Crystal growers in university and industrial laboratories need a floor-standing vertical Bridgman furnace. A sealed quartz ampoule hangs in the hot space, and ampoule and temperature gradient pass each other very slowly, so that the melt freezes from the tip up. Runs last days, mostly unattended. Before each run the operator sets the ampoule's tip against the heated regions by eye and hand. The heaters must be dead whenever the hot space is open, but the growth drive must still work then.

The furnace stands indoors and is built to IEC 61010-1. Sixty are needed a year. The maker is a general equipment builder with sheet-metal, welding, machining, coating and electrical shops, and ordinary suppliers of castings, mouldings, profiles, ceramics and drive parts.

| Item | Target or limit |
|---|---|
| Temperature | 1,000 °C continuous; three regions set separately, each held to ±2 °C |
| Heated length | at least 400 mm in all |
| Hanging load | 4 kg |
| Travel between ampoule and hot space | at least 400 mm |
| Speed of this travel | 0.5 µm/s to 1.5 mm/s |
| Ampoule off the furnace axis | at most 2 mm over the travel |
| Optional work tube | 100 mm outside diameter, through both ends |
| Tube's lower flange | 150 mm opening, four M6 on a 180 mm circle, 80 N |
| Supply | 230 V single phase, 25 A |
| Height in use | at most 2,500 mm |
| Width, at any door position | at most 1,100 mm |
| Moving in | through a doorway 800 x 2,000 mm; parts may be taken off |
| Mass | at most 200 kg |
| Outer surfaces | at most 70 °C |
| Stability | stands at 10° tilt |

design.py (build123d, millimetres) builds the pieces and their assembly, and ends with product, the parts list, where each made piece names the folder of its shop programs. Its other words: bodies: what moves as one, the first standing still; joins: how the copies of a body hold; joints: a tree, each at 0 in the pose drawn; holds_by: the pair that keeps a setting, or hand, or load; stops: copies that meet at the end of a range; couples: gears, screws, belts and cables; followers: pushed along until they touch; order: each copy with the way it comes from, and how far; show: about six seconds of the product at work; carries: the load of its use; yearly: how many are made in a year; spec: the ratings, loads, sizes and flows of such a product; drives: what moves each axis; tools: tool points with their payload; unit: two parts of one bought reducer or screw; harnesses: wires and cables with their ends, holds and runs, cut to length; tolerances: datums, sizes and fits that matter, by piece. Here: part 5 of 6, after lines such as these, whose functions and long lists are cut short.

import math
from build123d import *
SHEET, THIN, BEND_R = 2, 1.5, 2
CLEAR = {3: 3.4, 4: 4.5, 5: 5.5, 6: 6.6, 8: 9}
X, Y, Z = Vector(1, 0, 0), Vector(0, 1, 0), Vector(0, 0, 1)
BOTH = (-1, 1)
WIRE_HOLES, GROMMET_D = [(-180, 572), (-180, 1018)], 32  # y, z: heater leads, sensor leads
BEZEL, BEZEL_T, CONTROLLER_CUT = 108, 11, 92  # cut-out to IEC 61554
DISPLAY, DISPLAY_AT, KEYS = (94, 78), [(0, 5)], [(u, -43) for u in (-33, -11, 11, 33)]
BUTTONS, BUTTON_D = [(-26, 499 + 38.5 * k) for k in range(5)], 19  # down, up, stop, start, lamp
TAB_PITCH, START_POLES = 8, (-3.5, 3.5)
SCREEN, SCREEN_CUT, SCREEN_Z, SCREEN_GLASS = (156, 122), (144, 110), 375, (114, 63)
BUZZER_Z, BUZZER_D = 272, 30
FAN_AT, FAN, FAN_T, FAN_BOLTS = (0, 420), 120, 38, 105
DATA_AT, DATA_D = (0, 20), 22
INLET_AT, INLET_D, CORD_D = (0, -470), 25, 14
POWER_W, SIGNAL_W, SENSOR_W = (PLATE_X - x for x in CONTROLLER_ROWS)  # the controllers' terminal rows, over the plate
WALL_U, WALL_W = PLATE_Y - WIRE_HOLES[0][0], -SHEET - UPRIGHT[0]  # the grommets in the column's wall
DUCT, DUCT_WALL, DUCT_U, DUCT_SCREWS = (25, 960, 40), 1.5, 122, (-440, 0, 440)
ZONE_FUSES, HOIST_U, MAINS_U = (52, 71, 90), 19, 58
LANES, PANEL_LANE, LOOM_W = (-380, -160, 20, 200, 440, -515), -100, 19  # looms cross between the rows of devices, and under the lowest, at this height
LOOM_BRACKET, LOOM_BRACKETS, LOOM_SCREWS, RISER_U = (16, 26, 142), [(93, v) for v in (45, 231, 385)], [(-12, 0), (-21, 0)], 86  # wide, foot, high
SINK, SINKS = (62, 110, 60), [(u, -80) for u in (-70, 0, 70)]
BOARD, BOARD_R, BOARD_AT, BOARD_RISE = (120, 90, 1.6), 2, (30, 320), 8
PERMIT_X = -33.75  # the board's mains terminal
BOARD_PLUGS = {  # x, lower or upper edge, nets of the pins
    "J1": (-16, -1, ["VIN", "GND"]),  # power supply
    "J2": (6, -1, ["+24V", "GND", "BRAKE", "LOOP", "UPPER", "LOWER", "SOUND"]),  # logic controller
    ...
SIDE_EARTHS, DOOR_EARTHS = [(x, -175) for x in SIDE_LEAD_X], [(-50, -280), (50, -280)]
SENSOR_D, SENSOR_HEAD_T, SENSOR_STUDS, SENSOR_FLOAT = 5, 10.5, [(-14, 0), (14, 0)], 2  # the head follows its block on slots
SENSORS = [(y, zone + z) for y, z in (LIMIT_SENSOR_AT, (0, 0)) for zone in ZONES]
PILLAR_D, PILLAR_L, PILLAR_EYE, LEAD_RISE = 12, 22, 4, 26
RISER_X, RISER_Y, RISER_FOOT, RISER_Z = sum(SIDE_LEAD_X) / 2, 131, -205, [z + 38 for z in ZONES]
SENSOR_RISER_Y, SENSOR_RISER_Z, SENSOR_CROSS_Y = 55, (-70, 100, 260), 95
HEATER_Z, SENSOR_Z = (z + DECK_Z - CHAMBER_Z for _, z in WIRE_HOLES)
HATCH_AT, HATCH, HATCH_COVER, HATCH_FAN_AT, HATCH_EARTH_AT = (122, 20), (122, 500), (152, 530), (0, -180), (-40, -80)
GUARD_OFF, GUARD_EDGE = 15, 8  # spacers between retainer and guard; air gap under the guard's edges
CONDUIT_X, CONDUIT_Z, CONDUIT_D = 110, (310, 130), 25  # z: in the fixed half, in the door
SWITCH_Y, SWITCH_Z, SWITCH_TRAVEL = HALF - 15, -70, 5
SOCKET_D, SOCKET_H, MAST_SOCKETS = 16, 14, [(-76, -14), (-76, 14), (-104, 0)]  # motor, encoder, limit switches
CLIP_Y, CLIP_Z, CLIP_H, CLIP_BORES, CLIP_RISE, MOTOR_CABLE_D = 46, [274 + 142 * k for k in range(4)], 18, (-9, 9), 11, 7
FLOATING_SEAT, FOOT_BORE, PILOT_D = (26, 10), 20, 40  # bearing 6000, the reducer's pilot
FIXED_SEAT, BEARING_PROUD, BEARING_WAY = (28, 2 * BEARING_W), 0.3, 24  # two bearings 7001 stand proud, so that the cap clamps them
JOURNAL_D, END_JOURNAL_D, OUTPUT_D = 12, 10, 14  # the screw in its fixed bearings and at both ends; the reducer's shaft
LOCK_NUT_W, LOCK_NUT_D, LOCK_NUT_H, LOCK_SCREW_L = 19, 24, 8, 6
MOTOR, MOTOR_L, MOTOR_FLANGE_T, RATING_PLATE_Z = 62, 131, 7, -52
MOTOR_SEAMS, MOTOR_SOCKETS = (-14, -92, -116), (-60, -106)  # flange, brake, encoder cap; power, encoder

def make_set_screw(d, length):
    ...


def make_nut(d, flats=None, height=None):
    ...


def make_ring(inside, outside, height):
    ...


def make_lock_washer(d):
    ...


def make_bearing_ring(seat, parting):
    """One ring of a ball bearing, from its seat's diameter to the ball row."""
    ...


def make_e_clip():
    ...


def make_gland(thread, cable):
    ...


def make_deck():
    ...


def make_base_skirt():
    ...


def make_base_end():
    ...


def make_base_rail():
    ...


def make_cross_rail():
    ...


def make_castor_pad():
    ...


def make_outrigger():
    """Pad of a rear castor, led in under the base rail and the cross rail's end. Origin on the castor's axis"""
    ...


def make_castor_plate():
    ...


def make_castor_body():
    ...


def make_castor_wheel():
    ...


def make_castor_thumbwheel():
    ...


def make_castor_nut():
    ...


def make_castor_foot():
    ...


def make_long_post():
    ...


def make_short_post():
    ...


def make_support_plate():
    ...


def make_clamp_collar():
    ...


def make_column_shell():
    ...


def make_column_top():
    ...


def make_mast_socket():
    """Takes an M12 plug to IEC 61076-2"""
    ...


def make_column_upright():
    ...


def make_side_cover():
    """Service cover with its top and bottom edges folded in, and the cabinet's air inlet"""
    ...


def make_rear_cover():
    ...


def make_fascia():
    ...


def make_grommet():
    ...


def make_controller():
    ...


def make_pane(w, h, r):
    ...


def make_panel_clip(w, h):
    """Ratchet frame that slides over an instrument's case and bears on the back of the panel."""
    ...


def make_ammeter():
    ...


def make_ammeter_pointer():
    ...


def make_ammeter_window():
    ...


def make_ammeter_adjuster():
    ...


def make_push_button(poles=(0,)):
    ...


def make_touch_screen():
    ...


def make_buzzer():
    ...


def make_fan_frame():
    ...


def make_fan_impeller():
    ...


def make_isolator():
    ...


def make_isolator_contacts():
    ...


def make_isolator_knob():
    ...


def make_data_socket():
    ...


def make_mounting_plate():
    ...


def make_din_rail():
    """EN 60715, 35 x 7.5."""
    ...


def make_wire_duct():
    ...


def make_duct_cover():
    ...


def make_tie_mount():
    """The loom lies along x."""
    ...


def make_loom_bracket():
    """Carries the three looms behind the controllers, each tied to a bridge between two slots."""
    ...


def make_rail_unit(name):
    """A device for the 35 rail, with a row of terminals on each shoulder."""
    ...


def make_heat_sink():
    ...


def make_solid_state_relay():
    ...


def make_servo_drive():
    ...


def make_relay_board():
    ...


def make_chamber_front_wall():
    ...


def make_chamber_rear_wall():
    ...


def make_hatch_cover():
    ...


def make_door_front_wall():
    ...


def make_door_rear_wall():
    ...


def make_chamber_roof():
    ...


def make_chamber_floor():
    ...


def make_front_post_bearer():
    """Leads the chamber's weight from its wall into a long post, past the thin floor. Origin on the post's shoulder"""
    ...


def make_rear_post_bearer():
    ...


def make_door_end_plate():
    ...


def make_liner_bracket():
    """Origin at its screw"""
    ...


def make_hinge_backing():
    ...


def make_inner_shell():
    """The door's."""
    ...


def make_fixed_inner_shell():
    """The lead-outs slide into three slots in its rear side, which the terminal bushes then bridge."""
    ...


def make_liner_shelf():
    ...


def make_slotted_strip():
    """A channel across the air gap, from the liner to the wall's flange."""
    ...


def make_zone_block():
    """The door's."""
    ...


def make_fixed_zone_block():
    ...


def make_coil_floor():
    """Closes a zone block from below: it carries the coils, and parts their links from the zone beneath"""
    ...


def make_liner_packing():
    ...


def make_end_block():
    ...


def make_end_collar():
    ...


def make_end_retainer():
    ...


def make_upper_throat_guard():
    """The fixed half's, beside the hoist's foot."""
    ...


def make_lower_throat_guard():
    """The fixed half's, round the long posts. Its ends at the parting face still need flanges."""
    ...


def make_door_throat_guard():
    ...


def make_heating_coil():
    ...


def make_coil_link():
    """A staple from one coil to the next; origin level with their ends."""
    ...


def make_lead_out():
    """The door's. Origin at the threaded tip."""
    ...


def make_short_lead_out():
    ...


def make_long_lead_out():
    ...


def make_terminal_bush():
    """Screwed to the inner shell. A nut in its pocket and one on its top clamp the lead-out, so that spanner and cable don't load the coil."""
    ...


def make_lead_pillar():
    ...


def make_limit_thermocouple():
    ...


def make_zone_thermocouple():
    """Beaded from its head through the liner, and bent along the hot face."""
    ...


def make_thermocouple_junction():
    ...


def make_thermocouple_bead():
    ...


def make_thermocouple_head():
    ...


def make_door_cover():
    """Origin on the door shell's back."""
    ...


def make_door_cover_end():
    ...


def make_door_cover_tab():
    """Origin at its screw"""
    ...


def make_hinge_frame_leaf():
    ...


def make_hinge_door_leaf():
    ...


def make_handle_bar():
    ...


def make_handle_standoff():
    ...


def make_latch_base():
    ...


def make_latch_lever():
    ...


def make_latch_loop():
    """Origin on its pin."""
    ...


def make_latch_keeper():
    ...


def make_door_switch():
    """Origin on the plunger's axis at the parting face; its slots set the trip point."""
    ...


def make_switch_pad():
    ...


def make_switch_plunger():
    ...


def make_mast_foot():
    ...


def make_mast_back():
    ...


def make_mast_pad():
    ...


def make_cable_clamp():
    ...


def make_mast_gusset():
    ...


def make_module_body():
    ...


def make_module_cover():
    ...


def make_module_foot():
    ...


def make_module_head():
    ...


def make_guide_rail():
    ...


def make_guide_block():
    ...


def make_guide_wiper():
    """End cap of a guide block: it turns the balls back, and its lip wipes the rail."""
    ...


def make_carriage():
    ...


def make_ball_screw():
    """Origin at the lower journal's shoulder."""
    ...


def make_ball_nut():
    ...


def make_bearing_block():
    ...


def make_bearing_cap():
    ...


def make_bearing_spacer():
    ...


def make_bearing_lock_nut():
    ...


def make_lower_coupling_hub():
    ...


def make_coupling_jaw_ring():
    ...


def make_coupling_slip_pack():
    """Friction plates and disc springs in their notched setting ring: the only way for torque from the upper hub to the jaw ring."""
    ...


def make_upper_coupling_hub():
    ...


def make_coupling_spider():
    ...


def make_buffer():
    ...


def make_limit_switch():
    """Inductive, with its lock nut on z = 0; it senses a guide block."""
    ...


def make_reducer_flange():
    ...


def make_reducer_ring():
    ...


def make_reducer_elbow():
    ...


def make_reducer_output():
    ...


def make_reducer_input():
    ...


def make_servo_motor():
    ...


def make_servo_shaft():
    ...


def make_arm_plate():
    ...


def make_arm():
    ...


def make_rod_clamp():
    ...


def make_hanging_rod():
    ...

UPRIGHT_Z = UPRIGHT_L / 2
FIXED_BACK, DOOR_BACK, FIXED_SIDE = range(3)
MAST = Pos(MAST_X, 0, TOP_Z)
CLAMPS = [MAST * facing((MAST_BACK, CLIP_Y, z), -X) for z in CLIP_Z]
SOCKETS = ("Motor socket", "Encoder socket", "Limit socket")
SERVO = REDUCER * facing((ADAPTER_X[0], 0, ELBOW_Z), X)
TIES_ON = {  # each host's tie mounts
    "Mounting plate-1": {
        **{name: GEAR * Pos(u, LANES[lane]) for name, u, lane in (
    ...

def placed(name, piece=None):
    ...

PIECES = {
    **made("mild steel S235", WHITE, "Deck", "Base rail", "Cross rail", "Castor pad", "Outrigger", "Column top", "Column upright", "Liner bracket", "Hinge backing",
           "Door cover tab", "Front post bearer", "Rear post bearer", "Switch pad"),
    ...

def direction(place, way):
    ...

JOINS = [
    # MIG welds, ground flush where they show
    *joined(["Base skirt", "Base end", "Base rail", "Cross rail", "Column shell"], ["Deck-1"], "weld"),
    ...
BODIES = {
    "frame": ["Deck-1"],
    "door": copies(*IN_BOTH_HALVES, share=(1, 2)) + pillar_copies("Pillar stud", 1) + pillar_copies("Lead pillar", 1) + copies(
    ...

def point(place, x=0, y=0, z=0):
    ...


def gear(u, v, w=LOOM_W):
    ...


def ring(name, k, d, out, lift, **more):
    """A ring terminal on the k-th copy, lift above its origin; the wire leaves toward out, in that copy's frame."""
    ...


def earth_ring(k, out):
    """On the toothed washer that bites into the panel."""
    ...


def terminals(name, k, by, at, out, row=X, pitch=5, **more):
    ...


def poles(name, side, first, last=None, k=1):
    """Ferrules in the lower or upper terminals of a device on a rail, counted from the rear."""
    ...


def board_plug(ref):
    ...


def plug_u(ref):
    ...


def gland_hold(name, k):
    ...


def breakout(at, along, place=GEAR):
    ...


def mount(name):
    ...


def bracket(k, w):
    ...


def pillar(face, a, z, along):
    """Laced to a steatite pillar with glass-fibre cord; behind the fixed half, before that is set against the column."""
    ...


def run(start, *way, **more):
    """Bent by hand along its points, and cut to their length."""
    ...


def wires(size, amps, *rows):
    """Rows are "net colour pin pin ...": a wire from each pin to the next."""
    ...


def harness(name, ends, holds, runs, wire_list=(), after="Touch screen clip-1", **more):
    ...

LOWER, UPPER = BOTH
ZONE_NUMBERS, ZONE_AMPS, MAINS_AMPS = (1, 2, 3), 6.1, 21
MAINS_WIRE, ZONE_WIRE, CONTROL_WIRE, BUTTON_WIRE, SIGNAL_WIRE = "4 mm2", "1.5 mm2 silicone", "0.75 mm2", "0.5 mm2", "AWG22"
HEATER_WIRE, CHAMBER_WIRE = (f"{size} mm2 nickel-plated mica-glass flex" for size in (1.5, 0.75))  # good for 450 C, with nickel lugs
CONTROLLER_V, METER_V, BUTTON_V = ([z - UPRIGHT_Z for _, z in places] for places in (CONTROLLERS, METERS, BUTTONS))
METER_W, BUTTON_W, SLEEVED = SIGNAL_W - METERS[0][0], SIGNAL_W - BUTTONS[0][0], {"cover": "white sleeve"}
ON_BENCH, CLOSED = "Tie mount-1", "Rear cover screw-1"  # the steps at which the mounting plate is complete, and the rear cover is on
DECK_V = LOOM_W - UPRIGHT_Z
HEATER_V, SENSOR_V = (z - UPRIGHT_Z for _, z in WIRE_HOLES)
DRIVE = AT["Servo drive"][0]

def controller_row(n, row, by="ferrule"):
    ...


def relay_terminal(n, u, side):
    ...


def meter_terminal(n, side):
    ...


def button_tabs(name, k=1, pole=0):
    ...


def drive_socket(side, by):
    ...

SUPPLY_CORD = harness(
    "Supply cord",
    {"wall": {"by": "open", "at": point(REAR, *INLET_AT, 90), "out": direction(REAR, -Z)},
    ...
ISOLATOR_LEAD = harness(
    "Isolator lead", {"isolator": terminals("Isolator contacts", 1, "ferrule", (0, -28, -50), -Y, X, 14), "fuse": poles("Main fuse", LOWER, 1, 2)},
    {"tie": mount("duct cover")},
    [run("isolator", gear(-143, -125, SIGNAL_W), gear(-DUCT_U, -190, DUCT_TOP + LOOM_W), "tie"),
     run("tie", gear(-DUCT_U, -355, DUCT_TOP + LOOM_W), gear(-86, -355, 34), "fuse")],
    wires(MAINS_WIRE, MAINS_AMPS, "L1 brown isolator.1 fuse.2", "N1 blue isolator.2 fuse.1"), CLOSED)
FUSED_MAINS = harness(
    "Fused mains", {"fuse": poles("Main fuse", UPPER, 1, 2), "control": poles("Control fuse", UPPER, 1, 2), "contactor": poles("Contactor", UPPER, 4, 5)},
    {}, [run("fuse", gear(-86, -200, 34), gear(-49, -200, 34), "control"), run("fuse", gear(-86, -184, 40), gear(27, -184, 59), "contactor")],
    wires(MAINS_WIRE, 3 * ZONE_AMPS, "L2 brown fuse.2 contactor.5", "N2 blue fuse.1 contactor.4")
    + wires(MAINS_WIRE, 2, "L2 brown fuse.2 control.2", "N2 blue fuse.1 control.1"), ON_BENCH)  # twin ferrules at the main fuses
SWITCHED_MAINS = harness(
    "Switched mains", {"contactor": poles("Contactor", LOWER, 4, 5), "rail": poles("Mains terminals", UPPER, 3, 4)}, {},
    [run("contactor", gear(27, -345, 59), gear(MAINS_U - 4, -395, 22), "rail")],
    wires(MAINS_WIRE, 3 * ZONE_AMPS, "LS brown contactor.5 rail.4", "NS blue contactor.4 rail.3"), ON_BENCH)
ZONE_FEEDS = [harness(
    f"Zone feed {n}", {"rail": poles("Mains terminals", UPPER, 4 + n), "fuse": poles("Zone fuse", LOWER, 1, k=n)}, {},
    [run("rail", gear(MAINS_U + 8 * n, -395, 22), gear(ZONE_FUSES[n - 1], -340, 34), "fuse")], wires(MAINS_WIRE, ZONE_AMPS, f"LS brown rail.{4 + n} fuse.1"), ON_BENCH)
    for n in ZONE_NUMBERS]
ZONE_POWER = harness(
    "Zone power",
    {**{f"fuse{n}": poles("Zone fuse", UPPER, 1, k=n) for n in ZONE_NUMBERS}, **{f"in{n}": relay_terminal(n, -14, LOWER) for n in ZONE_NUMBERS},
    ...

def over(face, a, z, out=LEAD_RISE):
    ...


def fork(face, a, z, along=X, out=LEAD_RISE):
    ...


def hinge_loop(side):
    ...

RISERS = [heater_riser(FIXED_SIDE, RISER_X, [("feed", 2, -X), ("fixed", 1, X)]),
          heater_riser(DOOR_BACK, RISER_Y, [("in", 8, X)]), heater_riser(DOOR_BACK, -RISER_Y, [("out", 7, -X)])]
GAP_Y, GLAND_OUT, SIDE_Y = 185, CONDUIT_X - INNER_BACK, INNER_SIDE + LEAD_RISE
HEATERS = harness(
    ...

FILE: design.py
    {**{name: end for ends, _, _ in RISERS for name, end in ends.items()}, **{f"meter{n}": meter_terminal(n, 1) for n in ZONE_NUMBERS},
     "earth in": ring("Shell earth stud", 2, 5, -X, THIN), "earth out": ring("Shell earth stud", 1, 5, X, THIN),
     "door earth": ring("Shell earth stud", 4, 5, X, THIN), "plate earth": earth_ring(3, X), "hatch earth": earth_ring(8, -Y),
     **{name: terminals("Door switch", k, "spade 2.8", (25, 0, 0), X, Z, 10, after="Strip screw-1") for k, name in enumerate(("hinge", "latch"), 1)},
     "fan": terminals("Fan frame", 2, "spade 2.8", (-30, FAN / 2, -25), Y, X, 8), "fan earth": poles("Control terminals", LOWER, 4),
     "fan feed": poles("Control terminals", LOWER, 10, 11), "neutral": poles("Mains terminals", LOWER, 1, 3), "interlock": poles("Control terminals", LOWER, 17, 18)},
    {**{name: hold for _, holds, _ in RISERS for name, hold in holds.items()},
     "fixed gland": gland_hold("Conduit gland", 1), "door gland": gland_hold("Conduit gland", 4),
     "column fork": breakout((WALL_U, HEATER_V, 0), Z), "wall high": mount("wall high"), "wall middle": mount("wall middle"), "wall low": mount("wall low"),
     "foot": breakout((175, LANES[-1], LOOM_W), X), "front fork": fork(FIXED_BACK, 155, HEATER_Z), "rear fork": fork(FIXED_SIDE, 145, HEATER_Z),
     "riser foot": pillar(FIXED_SIDE, RISER_X, RISER_FOOT, Y), "door fork": fork(DOOR_BACK, 155, HEATER_Z),
     "fixed cross": pillar(FIXED_BACK, 0, HEATER_Z, X), "door cross": pillar(DOOR_BACK, 0, HEATER_Z, X)},
    [*[leg for _, _, runs in RISERS for leg in runs],
     *[run("column fork", gear(WALL_U, HEATER_V, 22), gear(WALL_U - 4, v, METER_W - 9), f"meter{n}") for n, v in zip(ZONE_NUMBERS, METER_V)],
     run("column fork", gear(WALL_U, HEATER_V, 18), gear(WALL_U - 20, HEATER_V - 30, 18), gear(WALL_U - 30, HEATER_V - 70, WALL_W + LOOM_W), "wall high"),
     run("wall high", "wall middle"), run("wall middle", "wall low"),
     run("wall low", gear(WALL_U - 30, -470, WALL_W + LOOM_W), gear(WALL_U - 20, LANES[-1]), "foot"), run("foot", gear(135, LANES[-1], 8), "plate earth"),
     *[run("foot", gear(u, LANES[-1]), end) for end, u in (("neutral", MAINS_U - 17), ("interlock", 3), ("fan feed", -41), ("fan earth", -81))],
     run("column fork", over(FIXED_BACK, -WIRE_HOLES[0][0], HEATER_Z), "front fork"), run("front fork", "fixed cross"),
     run("front fork", over(FIXED_BACK, GAP_Y, HEATER_Z), over(FIXED_BACK, GAP_Y, HEATER_Z, -75), over(FIXED_BACK, SWITCH_Y, SWITCH_Z, -75), "latch"),
     run("fixed cross", over(FIXED_BACK, -SIDE_Y, HEATER_Z), "rear fork"), run("rear fork", over(FIXED_SIDE, RISER_X, HEATER_Z), "riser foot"),
     run("rear fork", over(FIXED_BACK, -SIDE_Y, HEATER_Z, -100), over(FIXED_BACK, -GAP_Y, SWITCH_Z, -100), over(FIXED_BACK, -SWITCH_Y, SWITCH_Z, -100), "hinge"),
     run("rear fork", over(FIXED_SIDE, CONDUIT_X, HEATER_Z), over(FIXED_SIDE, CONDUIT_X, -CONDUIT_Z[0]), "fixed gland", **SLEEVED),
     run("riser foot", "feed"), *[run("riser foot", over(FIXED_SIDE, RISER_X, SIDE_EARTHS[0][1]), end) for end in ("earth in", "earth out")],
     *[run("feed", over(FIXED_SIDE, RISER_X, -100), over(FIXED_SIDE, RISER_X, -20, 60), over(FIXED_SIDE, HATCH_AT[0] + u, -20, out), end)
       for end, u, out in (("fan", 30, 85), ("hatch earth", HATCH_EARTH_AT[0], 92))], hinge_loop(-1),
     run("door gland", over(DOOR_BACK, GAP_Y, -CONDUIT_Z[1], GLAND_OUT), over(DOOR_BACK, GAP_Y, HEATER_Z), "door fork", **SLEEVED),
     run("door fork", over(DOOR_BACK, RISER_Y, HEATER_Z), "in"), run("door fork", "door cross"), run("door cross", over(DOOR_BACK, -RISER_Y, HEATER_Z), "out"),
     run("door fork", over(DOOR_BACK, 140, HEATER_Z), over(DOOR_BACK, 100, DOOR_EARTHS[1][1], 8), "door earth")],

    wires(HEATER_WIRE, ZONE_AMPS, *[row for n in ZONE_NUMBERS for row in (f"H{n} brown meter{n}.1 feed{n}.1", f"M{n} black fixed{n}.1 in{n}.1", f"NS blue out{n}.1 neutral.{n}")])
    + [["PE", *pair, HEATER_WIRE + " green-yellow", 0] for pair in (("plate earth.1", "earth in.1"), ("earth out.1", "door earth.1"))]
    + [["PE", "fan earth.4", "hatch earth.1", CHAMBER_WIRE + " green-yellow", 0]]
    + wires(CHAMBER_WIRE, 0.1, "HOLD red interlock.17 latch.1", "LATCH_SHUT red latch.2 hinge.1", "DOOR_SHUT red hinge.2 interlock.18")
    + [[net, start, f"fan.{pin}", f"{CHAMBER_WIRE} {colour}", amps] for pin, (net, start, colour, amps) in enumerate(
        (("LC", "fan feed.11", "brown", 0.1), ("NC", "fan feed.10", "blue", 0.1), ("PE", "fan earth.4", "green-yellow", 0)), 1)])

SENSOR_CABLE = "2x0.22 screened PTFE type K thermocouple cable"  # twisted chromel and alumel, unbroken from each head to its instrument
SENSOR_TAGS = [f"{kind}{n}" for kind in ("limit", "zone") for n in ZONE_NUMBERS]
THERMOCOUPLES = harness(
    "Thermocouples",
    {**{tag: terminals("Thermocouple head", k, "screw", (4, 0, SENSOR_HEAD_T + 6), X, Y, 22) for k, tag in enumerate(SENSOR_TAGS, 1)},
     **{f"input{n}": controller_row(n, 2, "screw") for n in ZONE_NUMBERS}, "relay": {**poles("Limit relay", UPPER, 1, 6), "by": "screw"}},
    {"fixed gland": gland_hold("Conduit gland", 2), "door gland": gland_hold("Conduit gland", 3), "upper": bracket(3, SENSOR_W), "lower": bracket(2, SENSOR_W),
     "top fork": breakout((RISER_U, 450, SENSOR_W), Y), "front": pillar(FIXED_BACK, SENSOR_CROSS_Y, SENSOR_Z, X), "rear": pillar(FIXED_BACK, -SENSOR_CROSS_Y, SENSOR_Z, X),
     **{f"riser {n}": pillar(DOOR_BACK, SENSOR_RISER_Y, z, Y) for n, z in enumerate(SENSOR_RISER_Z, 1)}},
    [*[run(f"riser {tag[-1]}", over(DOOR_BACK, SENSOR_RISER_Y, z), tag) for tag, (_, z) in zip(SENSOR_TAGS, SENSORS)], run("riser 3", "riser 2"), run("riser 2", "riser 1"),
     *[run(hold, gear(RISER_U, v, SENSOR_W), f"input{n}") for n, v, hold in zip(ZONE_NUMBERS, CONTROLLER_V, ("lower", "upper", "top fork"))],
     run("lower", gear(RISER_U, 205, SENSOR_W), gear(68, 200, 38), "relay"), run("upper", "lower"), run("top fork", "upper"),
     run("front", over(FIXED_BACK, -WIRE_HOLES[1][0], SENSOR_Z), gear(WALL_U, SENSOR_V, 15), gear(170, 495, 15), gear(140, 495, SENSOR_W),
         gear(RISER_U, 495, SENSOR_W), "top fork"),
     run("front", "rear"), run("rear", over(FIXED_BACK, -GAP_Y, SENSOR_Z), over(FIXED_BACK, -GAP_Y, CONDUIT_Z[0]), over(FIXED_BACK, -GAP_Y, CONDUIT_Z[0], GLAND_OUT), "fixed gland"),
     hinge_loop(1),
     run("door gland", over(DOOR_BACK, GAP_Y, CONDUIT_Z[1], GLAND_OUT), over(DOOR_BACK, GAP_Y, CONDUIT_Z[0]), over(DOOR_BACK, SENSOR_RISER_Y, CONDUIT_Z[0]), "riser 3")],
    cables=[{"kind": SENSOR_CABLE, "d": 2.8, "from": head, "to": end,
             "cores": [[f"{net}{n}+", "1", str(first), "green", 0.001], [f"{net}{n}-", "2", str(first + 1), "white", 0.001]]}
            for n in ZONE_NUMBERS for net, head, end, first in (("TC", f"zone{n}", f"input{n}", 1), ("TL", f"limit{n}", "relay", 2 * n - 1))])

# Control terminals: 1 to 4 earth, 5 to 10 neutral, 11 to 15 live, each group bridged; 16 is live behind the stop button; 17 and 18 lead to the door switches.
REAR_DUCT, FRONT_DUCT = {"in": "Wire duct-1"}, {"in": "Wire duct-2"}
CONTROL_FEED = harness(
    "Control feed", {"fuse": poles("Control fuse", LOWER, 1, 2), "rail": poles("Control terminals", UPPER, 10, 11)}, {},
    [run("fuse", gear(-45, LANES[0], 36), "rail")], wires(CONTROL_WIRE, 2, "LC brown fuse.2 rail.11", "NC blue fuse.1 rail.10"), ON_BENCH)
HOIST_FEED = harness(
    "Hoist feed", {"hoist": poles("Hoist contactor", LOWER, 1, 3), "l": poles("Control terminals", LOWER, 15, 16), "n": poles("Control terminals", LOWER, 9)}, {},
    [run("hoist", gear(HOIST_U, LANES[-1] - 5, 34), gear(u, LANES[-1] - 5, 34), end) for end, u in (("l", -10), ("n", -50))],
    wires(CONTROL_WIRE, 1.2, "LC brown l.15 hoist.3") + wires(CONTROL_WIRE, 0.1, "RUN red l.16 hoist.2", "NC blue n.9 hoist.1"), ON_BENCH)
CONTROL_MAINS = harness(
    "Control mains",
    {"pe": poles("Control terminals", UPPER, 1, 3), "n": poles("Control terminals", UPPER, 5, 9), "l": poles("Control terminals", UPPER, 12, 18),
     "below": poles("Contactor", LOWER, 1, 2), "above": poles("Contactor", UPPER, 1, 2), "coil": poles("Hoist contactor", UPPER, 1), "hoist": poles("Hoist contactor", UPPER, 2, 3),
     "supply": poles("Power supply", LOWER, 1, 3), "drive": drive_socket(-1, "pluggable 5.08 3"), "permit": board_plug("J6"),
     "fan": terminals("Fan frame", 1, "spade 2.8", (-30, FAN / 2, -25), Y, X, 8, after=CLOSED),
     **{f"zone{n}": controller_row(n, 0) for n in ZONE_NUMBERS},
     "lamp": button_tabs("Power lamp"), "stop": button_tabs("Stop button"),
     **{end: button_tabs("Start button", pole=v) for end, v in zip(("start", "start2"), START_POLES)}},
    {"rail front": mount("terminals front"), "rail rear": mount("terminals rear"), "top": mount("board"),
     **{f"duct {k}": breakout((-DUCT_U, v, LOOM_W), Y) for k, v in enumerate((LANES[0] + 30, *[lane - 25 for lane in LANES[1:5]]), 1)},
     "top fork": breakout((RISER_U, 450, POWER_W), Y), **{f"bracket {k}": bracket(k, POWER_W) for k in (2, 3)}, "buttons": breakout((170, 95, POWER_W), X)},
    [run("duct 1", gear(-DUCT_U, LANES[0]), gear(-94, LANES[0]), "pe"), run("duct 1", gear(-DUCT_U, LANES[0]), "rail rear"),
     run("rail rear", gear(-63, LANES[0]), "n"), run("rail rear", "rail front"),
     run("rail front", gear(-15, LANES[0]), "l"), run("rail front", gear(-8, LANES[0]), gear(-15, -350, 59), "below"),
     *[run("rail front", gear(-10, LANES[0]), gear(HOIST_U + u, LANES[0], 34), end) for end, u in (("coil", -6), ("hoist", 3))],
     *[run(f"duct {k}", f"duct {k + 1}", **REAR_DUCT) for k in range(1, 5)],
     run("duct 2", gear(-DUCT_U, LANES[1] - 8), gear(-100, LANES[1] - 8), gear(-100, LANES[1] - 15, 85), gear(-15, LANES[1] - 15, 85), gear(-15, -205, 68), "above"),
     run("duct 3", gear(-DUCT_U, LANES[2]), gear(-95, LANES[2]), gear(-88, LANES[2] + 10, 61), "supply"),
     run("duct 4", gear(-DUCT_U, LANES[3]), gear(-95, LANES[3]), gear(-90, 215, 182), point(DRIVE, -11, -35, 182), "drive"),
     run("duct 5", gear(-DUCT_U, 530), gear(-167, 530, 61), "fan"), run("duct 5", gear(-DUCT_U, LANES[4]), "top"),
     run("top", gear(BOARD_AT[0] + PERMIT_X, LANES[4]), "permit"),
     run("top", gear(20, LANES[4]), gear(20, 480, POWER_W), gear(RISER_U, 480, POWER_W), "top fork"),
     run("top fork", "bracket 3"), run("bracket 3", "bracket 2"), run("bracket 2", gear(RISER_U, 95, POWER_W), "buttons"),
     *[run(hold, gear(RISER_U, v, POWER_W), f"zone{n}") for n, v, hold in zip(ZONE_NUMBERS, CONTROLLER_V, ("bracket 2", "bracket 3", "top fork"))],
     *[run("buttons", gear(195, 95, POWER_W), gear(205, v, BUTTON_W), end) for end, v in
       zip(("stop", "start", "start2", "lamp"), (BUTTON_V[2], *[BUTTON_V[3] + v for v in START_POLES], BUTTON_V[4]))]],
    wires(CONTROL_WIRE, 1.2, "DRIVE black hoist.3 drive.1", "NC blue n.8 drive.2")
    + wires(CONTROL_WIRE, 0.3, "LC brown l.13 supply.3", "NC blue n.5 supply.2", "LC brown l.14 fan.1", "NC blue n.6 fan.2",
            "LC brown l.15 zone3.1 zone2.1 zone1.1 lamp.1", "NC blue n.7 zone3.2 zone2.2 zone1.2 lamp.2")
    + wires(CONTROL_WIRE, 0.1, "LC red l.12 stop.1", "HOLD red start.2 below.2 l.17", "DOOR_SHUT red l.18 permit.2", "PERMIT red permit.1 above.1", "NC blue below.1 n.9")
    + wires(BUTTON_WIRE, 0.1, "RUN red stop.2 start.1 start2.1 above.2 l.16", "HOIST red hoist.2 start2.2 coil.1")
    + wires(CONTROL_WIRE, 0, "PE green-yellow pe.1 supply.1", "PE green-yellow pe.2 drive.3", "PE green-yellow pe.3 fan.3"))
EARTH_LINK = harness(
    "Earth link", {"stud": earth_ring(2, -X), "rail": poles("Control terminals", LOWER, 3)}, {},
    [run("stud", gear(-60, LANES[-1], 3), gear(-87, LANES[-1], 22), "rail")], wires("2.5 mm2", 0, "PE green-yellow stud.1 rail.3"), ON_BENCH)
COVER_EARTH = harness(
    "Cover earth", {"stud": earth_ring(4, Y), "rail": poles("Control terminals", LOWER, 1)}, {},
    [run("stud", gear(-180, -500, 51), gear(-100, -500, 22), "rail")], wires("2.5 mm2", 0, "PE green-yellow stud.1 rail.1"), CLOSED)
FRAME_EARTH = harness(
    "Frame earth", {"stud": earth_ring(5, -X), "rail": poles("Control terminals", LOWER, 2)}, {},
    [run("stud", gear(-186, DECK_V, 22), gear(-94, DECK_V, 22), "rail")], wires("2.5 mm2", 0, "PE green-yellow stud.1 rail.2"))
SIDE_EARTH = harness(
    "Side cover earth", {"frame": earth_ring(6, X), "cover": earth_ring(7, X)}, {"tie": mount("side earth")},
    [["frame", 61, "tie", 150, "cover"]], wires("2.5 mm2 flex", 0, "PE green-yellow frame.1 cover.1"), CLOSED)

PLUG_W = BOARD_RISE + BOARD[2] + 3
BOARD_SUPPLY = harness(
    "Board supply", {"supply": poles("Power supply", UPPER, 3, 4), "board": board_plug("J1")}, {},
    [run("supply", gear(-73, 190, 61), gear(-10, 200, 61), gear(plug_u("J1"), 240, PLUG_W), "board", cover="twisted")],
    wires(SIGNAL_WIRE, 1, "VIN red supply.3 board.1", "GND black supply.4 board.2"), ON_BENCH)
LOGIC_LEAD = harness(
    "Logic lead", {"logic": poles("Logic controller", UPPER, 8, 14), "board": board_plug("J2")}, {},
    [run("logic", gear(16, 195, 44), gear(plug_u("J2"), 235, PLUG_W), "board")],
    wires(SIGNAL_WIRE, 0.2, *[f"{net} {colour} logic.{pin + 7} board.{pin}"
                              for pin, (net, colour) in enumerate(zip(BOARD_PLUGS["J2"][2], ("red", "black", "orange", "violet", "white", "grey", "yellow")), 1)]), ON_BENCH)
DRIVE_SIGNALS = harness(
    "Drive signals", {"logic": poles("Logic controller", UPPER, 1, 4), "board": board_plug("J4"), "drive": drive_socket(1, "Micro-Fit 2x5")},
    {"fork": breakout((-35, 235, 75), Z)},
    [run("logic", gear(-40, 235, 44), "fork"), run("board", gear(plug_u("J4"), 248, PLUG_W), gear(-35, 238, 30), "fork"),
     run("fork", gear(-35, 235, 182), point(DRIVE, 11, -35, 182), "drive", cover="twisted")],
    wires(SIGNAL_WIRE, 0.02, "PULSE white logic.1 drive.6", "DIRECTION grey logic.2 drive.7", "ENABLE yellow logic.3 drive.8", "FAULT violet logic.4 drive.9",
          "+24V red board.1 drive.1", "GND black board.2 drive.2", "RELEASE green board.3 drive.3")
    + wires(SIGNAL_WIRE, 0.3, "BRAKE orange board.4 drive.4", "GND black board.5 drive.5"), ON_BENCH)
PANEL_SIGNALS = harness(  # A and B are twisted pairs
    "Panel signals",
    {"board": board_plug("J5"), "limit": poles("Limit relay", LOWER, 1, 4), "logic": poles("Logic controller", LOWER, 9, 12),
     **{f"relay{n}": relay_terminal(n, 0, UPPER) for n in ZONE_NUMBERS}, **{f"zone{n}": controller_row(n, 1) for n in ZONE_NUMBERS},
     "up": button_tabs("Push button", 2), "down": button_tabs("Push button", 1), "buzzer": terminals("Buzzer", 1, "ferrule", (0, 0, -36), -Z, X, 8),
     "screen": terminals("Touch screen", 1, "pluggable 3.81 4", (0, 0, -32), -Z), "data": terminals("Data socket", 1, "ferrule", (0, 0, -26), -Z, after=CLOSED)},
    {"duct": breakout((DUCT_U, LANES[2] + 25, LOOM_W), Y), "front": mount("signals front"), "middle": mount("signals middle"), "rear": mount("signals rear"),
     **{f"bracket {k}": bracket(k, SIGNAL_W) for k in ZONE_NUMBERS}, "panel": breakout((165, PANEL_LANE, 75), Z),
     **{f"fork {n}": breakout((RISER_U, v - 20, SIGNAL_W), Y) for n, v in enumerate(CONTROLLER_V[:2], 1)}},
    [run("board", gear(plug_u("J5"), LANES[3], PLUG_W), gear(DUCT_U, LANES[3]), "duct"), run("duct", gear(DUCT_U, LANES[2]), "front"),
     run("front", "middle"), run("middle", "rear"),
     run("front", gear(60, LANES[2]), gear(60, LANES[2] + 15, 38), "limit"), run("middle", gear(13, LANES[2]), gear(13, LANES[2] + 15, 44), "logic"),
     *[run(hold, gear(u - 2, LANES[2]), gear(u, LANES[2] - 15, 79), f"relay{n}") for n, (u, _), hold in zip(ZONE_NUMBERS, SINKS, ("rear", "middle", "front"))],
     run("rear", gear(-65, LANES[2]), gear(-65, LANES[2] + 3, SIGNAL_W), "data", cover="twisted"),
     run("front", gear(104, LANES[2]), gear(RISER_U, LANES[2] - 5, SIGNAL_W), "bracket 1"),
     *[run(f"fork {n}", f"bracket {n + k}", cover="spiral") for n in (1, 2) for k in (0, 1)],
     *[run(hold, gear(RISER_U, v, SIGNAL_W), f"zone{n}") for n, v, hold in zip(ZONE_NUMBERS, CONTROLLER_V, ("fork 1", "fork 2", "bracket 3"))],
     run("duct", gear(DUCT_U, PANEL_LANE), gear(165, PANEL_LANE), "panel", **FRONT_DUCT),
     *[run("panel", gear(165, PANEL_LANE, w), gear(205, v, w), end) for end, v, w in (
         ("up", BUTTON_V[1], BUTTON_W), ("down", BUTTON_V[0], BUTTON_W), ("screen", SCREEN_Z - UPRIGHT_Z, SIGNAL_W), ("buzzer", BUZZER_Z - UPRIGHT_Z, SIGNAL_W))]],
    wires(SIGNAL_WIRE, 0.2, "+24V red board.3 limit.1", "GND black board.4 limit.2", "+24V red board.5 screen.1", "GND black board.6 screen.2")
    + wires(SIGNAL_WIRE, 0.02, "+24V red board.2 limit.3", "ALARM0 violet limit.4 zone1.3", "ALARM1 violet zone1.4 zone2.3", "ALARM2 violet zone2.4 zone3.3",
            "LOOP violet zone3.4 board.1", "+24V red board.7 up.1", "+24V red board.8 down.1", "RAISE white up.2 logic.9", "SINK grey down.2 logic.10",
            "GND black board.9 buzzer.2", "BUZZER yellow board.10 buzzer.1", "A1 green logic.11 screen.3", "B1 white logic.12 screen.4",
            "A2 green data.1 zone1.5 zone2.5 zone3.5", "B2 white data.2 zone1.6 zone2.6 zone3.6",
            *[row for n in ZONE_NUMBERS for row in (f"FIRE{n}+ orange zone{n}.1 relay{n}.1", f"FIRE{n}- grey zone{n}.2 relay{n}.2")]))


def clamp_holds(k):
    return {f"clamp{n}": {"by": f"Cable clamp-{n}", "at": point(place, CLIP_BORES[k], 0, CLIP_RISE), "along": [0, 0, 1]} for n, place in enumerate(CLAMPS, 1)}


def down_the_mast(first=len(CLIP_Z)):
    return [step for n in range(first, 0, -1) for step in (CLIP_Z[1] - CLIP_Z[0] + 1, f"clamp{n}")][1:]


def mast_plug(k, by):
    return terminals(SOCKETS[k], 1, by, (0, 0, SOCKET_H), Z)


def socket_lead(k, tie, end, lengths, cable):
    """Inside the column, from a socket at the mast's foot."""
    return harness(f"{SOCKETS[k]} lead", {"socket": terminals(SOCKETS[k], 1, "lead", (0, 0, -10), -Z), "unit": {**end, "fitted_in_place": True}}, {"tie": mount(tie)},
                   [["socket", lengths[0], "tie", lengths[1], "unit"]], cables=[{**cable, "from": "socket", "to": "unit"}])


def mast_cables(name, k, kind, plugs, start, out, way, lengths, amps):
    """From the motor down the back of the mast to its socket, and on from there to the servo drive."""
    cable = {"kind": kind, "d": MOTOR_CABLE_D, "amps": amps}
    motor = {"on": "Servo motor-1", "by": "lead", "at": point(SERVO, *start), "out": direction(SERVO, out.normalized())}
    return [harness(name, {"motor": motor, "plug": mast_plug(k, plugs[0])}, clamp_holds(1 - k),
                    [["motor", lengths[0], *[point(MAST, *p) for p in way], *down_the_mast(), lengths[1], "plug"]], cables=[{**cable, "from": "motor", "to": "plug"}]),
            socket_lead(k, name.lower(), terminals("Servo drive", 1, plugs[1], (-12 * BOTH[k], 84, 45), Y, Z), lengths[2:], cable)]


MOTOR_CABLES = mast_cables("Motor and brake", 0, "6x0.5 flexible cable", ("M12 power 6", "Mini-Fit 2x3"), (MOTOR / 2 + 8, 0, MOTOR_SOCKETS[0] + 10), Z + X / 4,
                           [(-50, 46, 885), (-44, 64, 800)], (305, 224, 112, 120), 1.5)
ENCODER_CABLES = mast_cables("Encoder", 1, "6x0.2 screened cable", ("M12 8", "Micro-Fit 2x3"), (MOTOR / 2 + 12, 0, MOTOR_SOCKETS[1]), X + Z,
                             [(-150, 62, 905), (-50, 64, 885), (-50, 76, 800)], (365, 227, 97, 140), 0.2)
LIMIT_LEADS = harness(  # both cables end in one plug with a twin outlet
    "Limit switches",
    {"lower": terminals("Limit switch", 1, "lead", (0, 0, 14), Y, X), "upper": terminals("Limit switch", 2, "lead", (0, 0, 14), -Y), "plug": mast_plug(2, "M12 4")},
    {**{name: mount(name) for name in TIES_ON["Mast back-1"]}, "fork": breakout((*MAST_SOCKETS[2], 75), Z, MAST)},
    [["upper", 103, "mast 4", 141, "mast 3", 141, "mast 2", 141, "mast 1", 106, "fork", 21, "plug"],
     ["lower", 160, point(MAST, -64, 5, 130), point(MAST, -100, 8, 130), "fork"]],
    cables=[{"kind": "3x0.14 cable", "d": 3.2, "from": end, "to": "plug",
             "cores": [["+24V", "1", "1", "brown", 0.02], ["GND", "3", "3", "blue", 0.02], [end.upper(), "2", signal, "black", 0.01]]}
            for end, signal in (("lower", "4"), ("upper", "2"))])
LIMIT_SOCKET_LEAD = socket_lead(2, "limits", board_plug("J3"), (132, 88), {"kind": "4x0.14 cable", "d": 3.5, "cores": [
    ["+24V", "1", "1", "brown", 0.04], ["GND", "3", "2", "blue", 0.04], ["LOWER", "4", "3", "black", 0.01], ["UPPER", "2", "4", "white", 0.01]]})
HARNESSES = [LIMIT_LEADS, LIMIT_SOCKET_LEAD, *MOTOR_CABLES, *ENCODER_CABLES, EARTH_LINK, COVER_EARTH, FRAME_EARTH, SIDE_EARTH, SUPPLY_CORD, ISOLATOR_LEAD,
             FUSED_MAINS, SWITCHED_MAINS, *ZONE_FEEDS, CONTROL_FEED, HOIST_FEED, BOARD_SUPPLY, LOGIC_LEAD, DRIVE_SIGNALS, ZONE_POWER, HEATERS, PANEL_SIGNALS,
             THERMOCOUPLES, CONTROL_MAINS]

if __name__ == "__main__":
    assembly = Compound(children=[
        *placed("Deck", make_deck()),  # Deck
        *placed("Base skirt", make_base_skirt()),  # Base skirt
        *placed("Base end", make_base_end()),  # Base end
        *placed("Base rail", make_base_rail()),  # Base rail
        *placed("Cross rail", make_cross_rail()),  # Cross rail
        *placed("Castor pad", make_castor_pad()),  # Castor pad
        *placed("Outrigger", make_outrigger()),  # Outrigger
        *placed("Castor plate", make_castor_plate()),  # Castor plate
        *placed("Castor body", make_castor_body()),  # Castor body
        *placed("Castor wheel", make_castor_wheel()),  # Castor wheel
        *placed("Castor thumbwheel", make_castor_thumbwheel()),  # Castor thumbwheel
        *placed("Castor nut", make_castor_nut()),  # Castor nut
        *placed("Castor foot", make_castor_foot()),  # Castor foot
        *placed("Castor screw"),  # Castor screw
        *placed("Long post", make_long_post()),  # Long post
        *placed("Short post", make_short_post()),  # Short post
        *placed("Post washer"),  # Post washer
        *placed("Post jack nut"),  # Post jack nut
        *placed("Post nut"),  # Post nut
        *placed("Support plate", make_support_plate()),  # Support plate
        *placed("Clamp collar", make_clamp_collar()),  # Clamp collar
        *placed("Collar screw"),  # Collar screw
        *placed("Support washer"),  # Support washer
        *placed("Support nut"),  # Support nut
        *placed("Column shell", make_column_shell()),  # Column shell
        *placed("Column top", make_column_top()),  # Column top
        *placed("Column upright", make_column_upright()),  # Column upright
        *placed("Side cover", make_side_cover()),  # Side cover
        *placed("Side cover nut"),  # Side cover nut
        *placed("Side cover screw"),  # Side cover screw
        *placed("Rear cover", make_rear_cover()),  # Rear cover
        *placed("Rear cover nut"),  # Rear cover nut
        *placed("Rear cover screw"),  # Rear cover screw
        *placed("Grommet", make_grommet()),  # Grommet
        *placed("Motor socket", make_mast_socket()),  # Motor socket
        *placed("Encoder socket", make_mast_socket()),  # Encoder socket
        *placed("Limit socket", make_mast_socket()),  # Limit socket
        *placed("Anchor screw"),  # Anchor screw
        *placed("Fascia", make_fascia()),  # Fascia
        *placed("Controller", make_controller()),  # Controller
        *placed("Controller display", make_pane(*DISPLAY, 2)),  # Controller display
        *placed("Controller clip", make_panel_clip(CONTROLLER_CUT, CONTROLLER_CUT)),  # Controller clip
        *placed("Ammeter", make_ammeter()),  # Ammeter
        *placed("Ammeter pointer", make_ammeter_pointer()),  # Ammeter pointer
        *placed("Ammeter window", make_ammeter_window()),  # Ammeter window
        *placed("Ammeter adjuster", make_ammeter_adjuster()),  # Ammeter adjuster
        *placed("Ammeter nut"),  # Ammeter nut
        *placed("Push button", make_push_button()),  # Push button
        *placed("Stop button", make_push_button()),  # Stop button
        *placed("Start button", make_push_button(START_POLES)),  # Start button
        *placed("Power lamp", make_push_button()),  # Power lamp
        *placed("Button nut", make_nut(BUTTON_D, 22, 3)),  # Button nut
        *placed("Touch screen", make_touch_screen()),  # Touch screen
        *placed("Touch screen display", make_pane(*SCREEN_GLASS, 0)),  # Touch screen display
        *placed("Touch screen clip", make_panel_clip(*SCREEN_CUT)),  # Touch screen clip
        *placed("Buzzer", make_buzzer()),  # Buzzer
        *placed("Buzzer nut", make_nut(BUZZER_D, 36, 4)),  # Buzzer nut
        *placed("Fan frame", make_fan_frame()),  # Fan frame
        *placed("Fan impeller", make_fan_impeller()),  # Fan impeller
        *placed("Fan screw"),  # Fan screw
        *placed("Isolator", make_isolator()),  # Isolator
        *placed("Isolator knob", make_isolator_knob()),  # Isolator knob
        *placed("Isolator contacts", make_isolator_contacts()),  # Isolator contacts
        *placed("Data socket", make_data_socket()),  # Data socket
        *placed("Rear fitting nut", make_nut(DATA_D, 27, 5)),  # Rear fitting nut
        *placed("Inlet gland", make_gland(INLET_D, CORD_D)),  # Inlet gland
        *placed("Inlet gland nut", make_nut(INLET_D, 30, 5)),  # Inlet gland nut
        *placed("Mounting plate", make_mounting_plate()),  # Mounting plate
        *placed("Mounting plate screw"),  # Mounting plate screw
        *placed("DIN rail", make_din_rail()),  # DIN rail
        *placed("DIN rail screw"),  # DIN rail screw
        *placed("Wire duct", make_wire_duct()),  # Wire duct
        *placed("Duct screw"),  # Duct screw
        *placed("Duct cover", make_duct_cover()),  # Duct cover
        *placed("Loom bracket", make_loom_bracket()),  # Loom bracket
        *placed("Loom bracket screw"),  # Loom bracket screw
        *placed("Tie mount", make_tie_mount()),  # Tie mount
        *placed("Mains terminals", make_rail_unit("Mains terminals")),  # Mains terminals
        *placed("Control terminals", make_rail_unit("Control terminals")),  # Control terminals
        *placed("Main fuse", make_rail_unit("Main fuse")),  # Main fuse
        *placed("Control fuse", make_rail_unit("Control fuse")),  # Control fuse
        *placed("Contactor", make_rail_unit("Contactor")),  # Contactor
        *placed("Hoist contactor", make_rail_unit("Hoist contactor")),  # Hoist contactor
        *placed("Zone fuse", make_rail_unit("Zone fuse")),  # Zone fuse
        *placed("Power supply", make_rail_unit("Power supply")),  # Power supply
        *placed("Logic controller", make_rail_unit("Logic controller")),  # Logic controller
        *placed("Limit relay", make_rail_unit("Limit relay")),  # Limit relay
        *placed("Heat sink", make_heat_sink()),  # Heat sink
        *placed("Heat sink screw"),  # Heat sink screw
        *placed("Solid state relay", make_solid_state_relay()),  # Solid state relay
        *placed("Relay screw"),  # Relay screw
        *placed("Servo drive", make_servo_drive()),  # Servo drive
        *placed("Servo drive screw"),  # Servo drive screw
        *placed("Relay board", make_relay_board()),  # Relay board
        *placed("Board standoff"),  # Board standoff
        *placed("Board screw"),  # Board screw
        *placed("Earth stud"),  # Earth stud
        *placed("Earth lock washer", make_lock_washer(5)),  # Earth lock washer
        *placed("Earth washer"),  # Earth washer
        *placed("Earth nut"),  # Earth nut
        *placed("Chamber front wall", make_chamber_front_wall()),  # Chamber front wall
        *placed("Chamber rear wall", make_chamber_rear_wall()),  # Chamber rear wall
        *placed("Chamber roof", make_chamber_roof()),  # Chamber roof
        *placed("Chamber floor", make_chamber_floor()),  # Chamber floor
        *placed("Front post bearer", make_front_post_bearer()),  # Front post bearer
        *placed("Rear post bearer", make_rear_post_bearer()),  # Rear post bearer
        *placed("Chamber nut"),  # Chamber nut
        *placed("Chamber washer"),  # Chamber washer
        *placed("Chamber screw"),  # Chamber screw
        *placed("Hatch cover", make_hatch_cover()),  # Hatch cover
        *placed("Hatch nut"),  # Hatch nut
        *placed("Hatch lock washer", make_lock_washer(4)),  # Hatch lock washer
        *placed("Hatch screw"),  # Hatch screw
        *placed("Door front wall", make_door_front_wall()),  # Door front wall
        *placed("Door rear wall", make_door_rear_wall()),  # Door rear wall
        *placed("Door end plate", make_door_end_plate()),  # Door end plate
        *placed("Door cover", make_door_cover()),  # Door cover
        *placed("Door cover end", make_door_cover_end()),  # Door cover end
        *placed("Door cover tab", make_door_cover_tab()),  # Door cover tab
        *placed("Door cover lock washer", make_lock_washer(4)),  # Door cover lock washer
        *placed("Door cover screw"),  # Door cover screw
        *placed("Liner bracket", make_liner_bracket()),  # Liner bracket
        *placed("Hinge backing", make_hinge_backing()),  # Hinge backing
        *placed("Fixed inner shell", make_fixed_inner_shell()),  # Fixed inner shell
        *placed("Inner shell", make_inner_shell()),  # Inner shell
        *placed("Liner shelf", make_liner_shelf()),  # Liner shelf
        *placed("Shell earth stud"),  # Shell earth stud
        *placed("Shell lock washer", make_lock_washer(5)),  # Shell lock washer
        *placed("Shell earth nut"),  # Shell earth nut
        *placed("Pillar stud"),  # Pillar stud
        *placed("Lead pillar", make_lead_pillar()),  # Lead pillar
        *placed("Slotted strip", make_slotted_strip()),  # Slotted strip
        *placed("Strip lock washer", make_lock_washer(4)),  # Strip lock washer
        *placed("Strip screw"),  # Strip screw
        *placed("End retainer", make_end_retainer()),  # End retainer
        *placed("Guard spacer", make_ring(CLEAR[5], PILLAR_D, GUARD_OFF)),  # Guard spacer
        *placed("Upper throat guard", make_upper_throat_guard()),  # Upper throat guard
        *placed("Lower throat guard", make_lower_throat_guard()),  # Lower throat guard
        *placed("Door throat guard", make_door_throat_guard()),  # Door throat guard
        *placed("Retainer nut"),  # Retainer nut
        *placed("Retainer screw"),  # Retainer screw
        *placed("Conduit gland", make_gland(CONDUIT_D, 19.2)),  # Conduit gland
        *placed("Conduit gland nut", make_nut(CONDUIT_D, 30, 5)),  # Conduit gland nut
        *placed("Fixed zone block", make_fixed_zone_block()),  # Fixed zone block
        *placed("Zone block", make_zone_block()),  # Zone block
        *placed("Coil floor", make_coil_floor()),  # Coil floor
        *placed("Liner packing", make_liner_packing()),  # Liner packing
        *placed("End block", make_end_block()),  # End block
        *placed("End collar", make_end_collar()),  # End collar
        *placed("Heating coil", make_heating_coil()),  # Heating coil
        *placed("Coil link", make_coil_link()),  # Coil link
        *placed("Short lead out", make_short_lead_out()),  # Short lead out
        *placed("Long lead out", make_long_lead_out()),  # Long lead out
        *placed("Lead out", make_lead_out()),  # Lead out
        *placed("Terminal back nut"),  # Terminal back nut
        *placed("Terminal bush", make_terminal_bush()),  # Terminal bush
        *placed("Bush stud"),  # Bush stud
        *placed("Bush nut"),  # Bush nut
        *placed("Terminal nut"),  # Terminal nut
        *placed("Lug nut"),  # Lug nut
        *placed("Limit thermocouple", make_limit_thermocouple()),  # Limit thermocouple
        *placed("Zone thermocouple", make_zone_thermocouple()),  # Zone thermocouple
        *placed("Thermocouple junction", make_thermocouple_junction()),  # Thermocouple junction
        *placed("Thermocouple bead", make_thermocouple_bead()),  # Thermocouple bead
        *placed("Thermocouple head", make_thermocouple_head()),  # Thermocouple head
        *placed("Thermocouple stud"),  # Thermocouple stud
        *placed("Thermocouple nut"),  # Thermocouple nut
        *placed("Hinge frame leaf", make_hinge_frame_leaf()),  # Hinge frame leaf
        *placed("Hinge door leaf", make_hinge_door_leaf()),  # Hinge door leaf
        *placed("Hinge screw"),  # Hinge screw
        *placed("Handle standoff", make_handle_standoff()),  # Handle standoff
        *placed("Handle bar", make_handle_bar()),  # Handle bar
        *placed("Handle screw"),  # Handle screw
        *placed("Latch base", make_latch_base()),  # Latch base
        *placed("Latch lever", make_latch_lever()),  # Latch lever
        *placed("Latch loop", make_latch_loop()),  # Latch loop
        *placed("Latch screw"),  # Latch screw
        *placed("Latch keeper", make_latch_keeper()),  # Latch keeper
        *placed("Keeper screw"),  # Keeper screw
        *placed("Door switch", make_door_switch()),  # Door switch
        *placed("Switch plunger", make_switch_plunger()),  # Switch plunger
        *placed("Switch pad", make_switch_pad()),  # Switch pad
        *placed("Switch screw"),  # Switch screw
        *placed("Mast foot", make_mast_foot()),  # Mast foot
        *placed("Mast back", make_mast_back()),  # Mast back
        *placed("Mast pad", make_mast_pad()),  # Mast pad
        *placed("Mast gusset", make_mast_gusset()),  # Mast gusset
        *placed("Mast bolt"),  # Mast bolt
        *placed("Mast washer"),  # Mast washer
        *placed("Mast nut"),  # Mast nut
        *placed("Cable clamp", make_cable_clamp()),  # Cable clamp
        *placed("Cable clamp screw"),  # Cable clamp screw
        *placed("Module body", make_module_body()),  # Module body
        *placed("Module screw"),  # Module screw
        *placed("Module dowel"),  # Module dowel
        *placed("Module foot", make_module_foot()),  # Module foot
        *placed("Module foot screw"),  # Module foot screw
        *placed("Module head", make_module_head()),  # Module head
        *placed("Module head screw"),  # Module head screw
        *placed("Module cover", make_module_cover()),  # Module cover
        *placed("Module cover screw"),  # Module cover screw
        *placed("Module cover top screw"),  # Module cover top screw
        *placed("Guide rail", make_guide_rail()),  # Guide rail
        *placed("Rail screw"),  # Rail screw
        *placed("Guide block", make_guide_block()),  # Guide block
        *placed("Guide wiper", make_guide_wiper()),  # Guide wiper
        *placed("Carriage", make_carriage()),  # Carriage
        *placed("Carriage screw"),  # Carriage screw
        *placed("Ball screw", make_ball_screw()),  # Ball screw
        *placed("Ball nut", make_ball_nut()),  # Ball nut
        *placed("Ball nut screw"),  # Ball nut screw
        *placed("Bearing block", make_bearing_block()),  # Bearing block
        *placed("Bearing block screw"),  # Bearing block screw
        *placed("Fixed bearing outer", make_bearing_ring(FIXED_SEAT[0], 17.16)),  # Fixed bearing outer
        *placed("Fixed bearing inner", make_bearing_ring(JOURNAL_D, 17.1)),  # Fixed bearing inner
        *placed("Floating bearing outer", make_bearing_ring(FLOATING_SEAT[0], 15.16)),  # Floating bearing outer
        *placed("Floating bearing inner", make_bearing_ring(END_JOURNAL_D, 15.1)),  # Floating bearing inner
        *placed("Bearing circlip", make_e_clip()),  # Bearing circlip
        *placed("Bearing cap", make_bearing_cap()),  # Bearing cap
        *placed("Bearing cap screw"),  # Bearing cap screw
        *placed("Bearing spacer", make_bearing_spacer()),  # Bearing spacer
        *placed("Bearing lock nut", make_bearing_lock_nut()),  # Bearing lock nut
        *placed("Lock nut set screw", make_set_screw(4, LOCK_SCREW_L)),  # Lock nut set screw
        *placed("Buffer", make_buffer()),  # Buffer
        *placed("Limit switch", make_limit_switch()),  # Limit switch
        *placed("Lower coupling hub", make_lower_coupling_hub()),  # Lower coupling hub
        *placed("Coupling spider", make_coupling_spider()),  # Coupling spider
        *placed("Coupling jaw ring", make_coupling_jaw_ring()),  # Coupling jaw ring
        *placed("Coupling slip pack", make_coupling_slip_pack()),  # Coupling slip pack
        *placed("Upper coupling hub", make_upper_coupling_hub()),  # Upper coupling hub
        *placed("Coupling screw"),  # Coupling screw
        *placed("Reducer flange", make_reducer_flange()),  # Reducer flange

        *placed("Reducer ring", make_reducer_ring()),  # Reducer ring
        *placed("Reducer elbow", make_reducer_elbow()),  # Reducer elbow
        *placed("Reducer output", make_reducer_output()),  # Reducer output
        *placed("Reducer input", make_reducer_input()),  # Reducer input
        *placed("Reducer screw"),  # Reducer screw
        *placed("Servo motor", make_servo_motor()),  # Servo motor
        *placed("Servo shaft", make_servo_shaft()),  # Servo shaft
        *placed("Servo rating plate", make_pane(32, 46, 1)),  # Servo rating plate
        *placed("Motor screw"),  # Motor screw
        *placed("Arm plate", make_arm_plate()),  # Arm plate
        *placed("Arm plate screw"),  # Arm plate screw
        *placed("Arm", make_arm()),  # Arm
        *placed("Arm screw"),  # Arm screw
        *placed("Rod clamp", make_rod_clamp()),  # Rod clamp
        *placed("Rod clamp screw"),  # Rod clamp screw
        *placed("Pinch screw"),  # Pinch screw
        *placed("Hanging rod", make_hanging_rod()),  # Hanging rod
    ])

product = {
    "name": "Three-zone vertical Bridgman crystal growth furnace",
    "yearly": 60,
    "pieces": PIECES,
    "bodies": BODIES,
    "joins": JOINS,
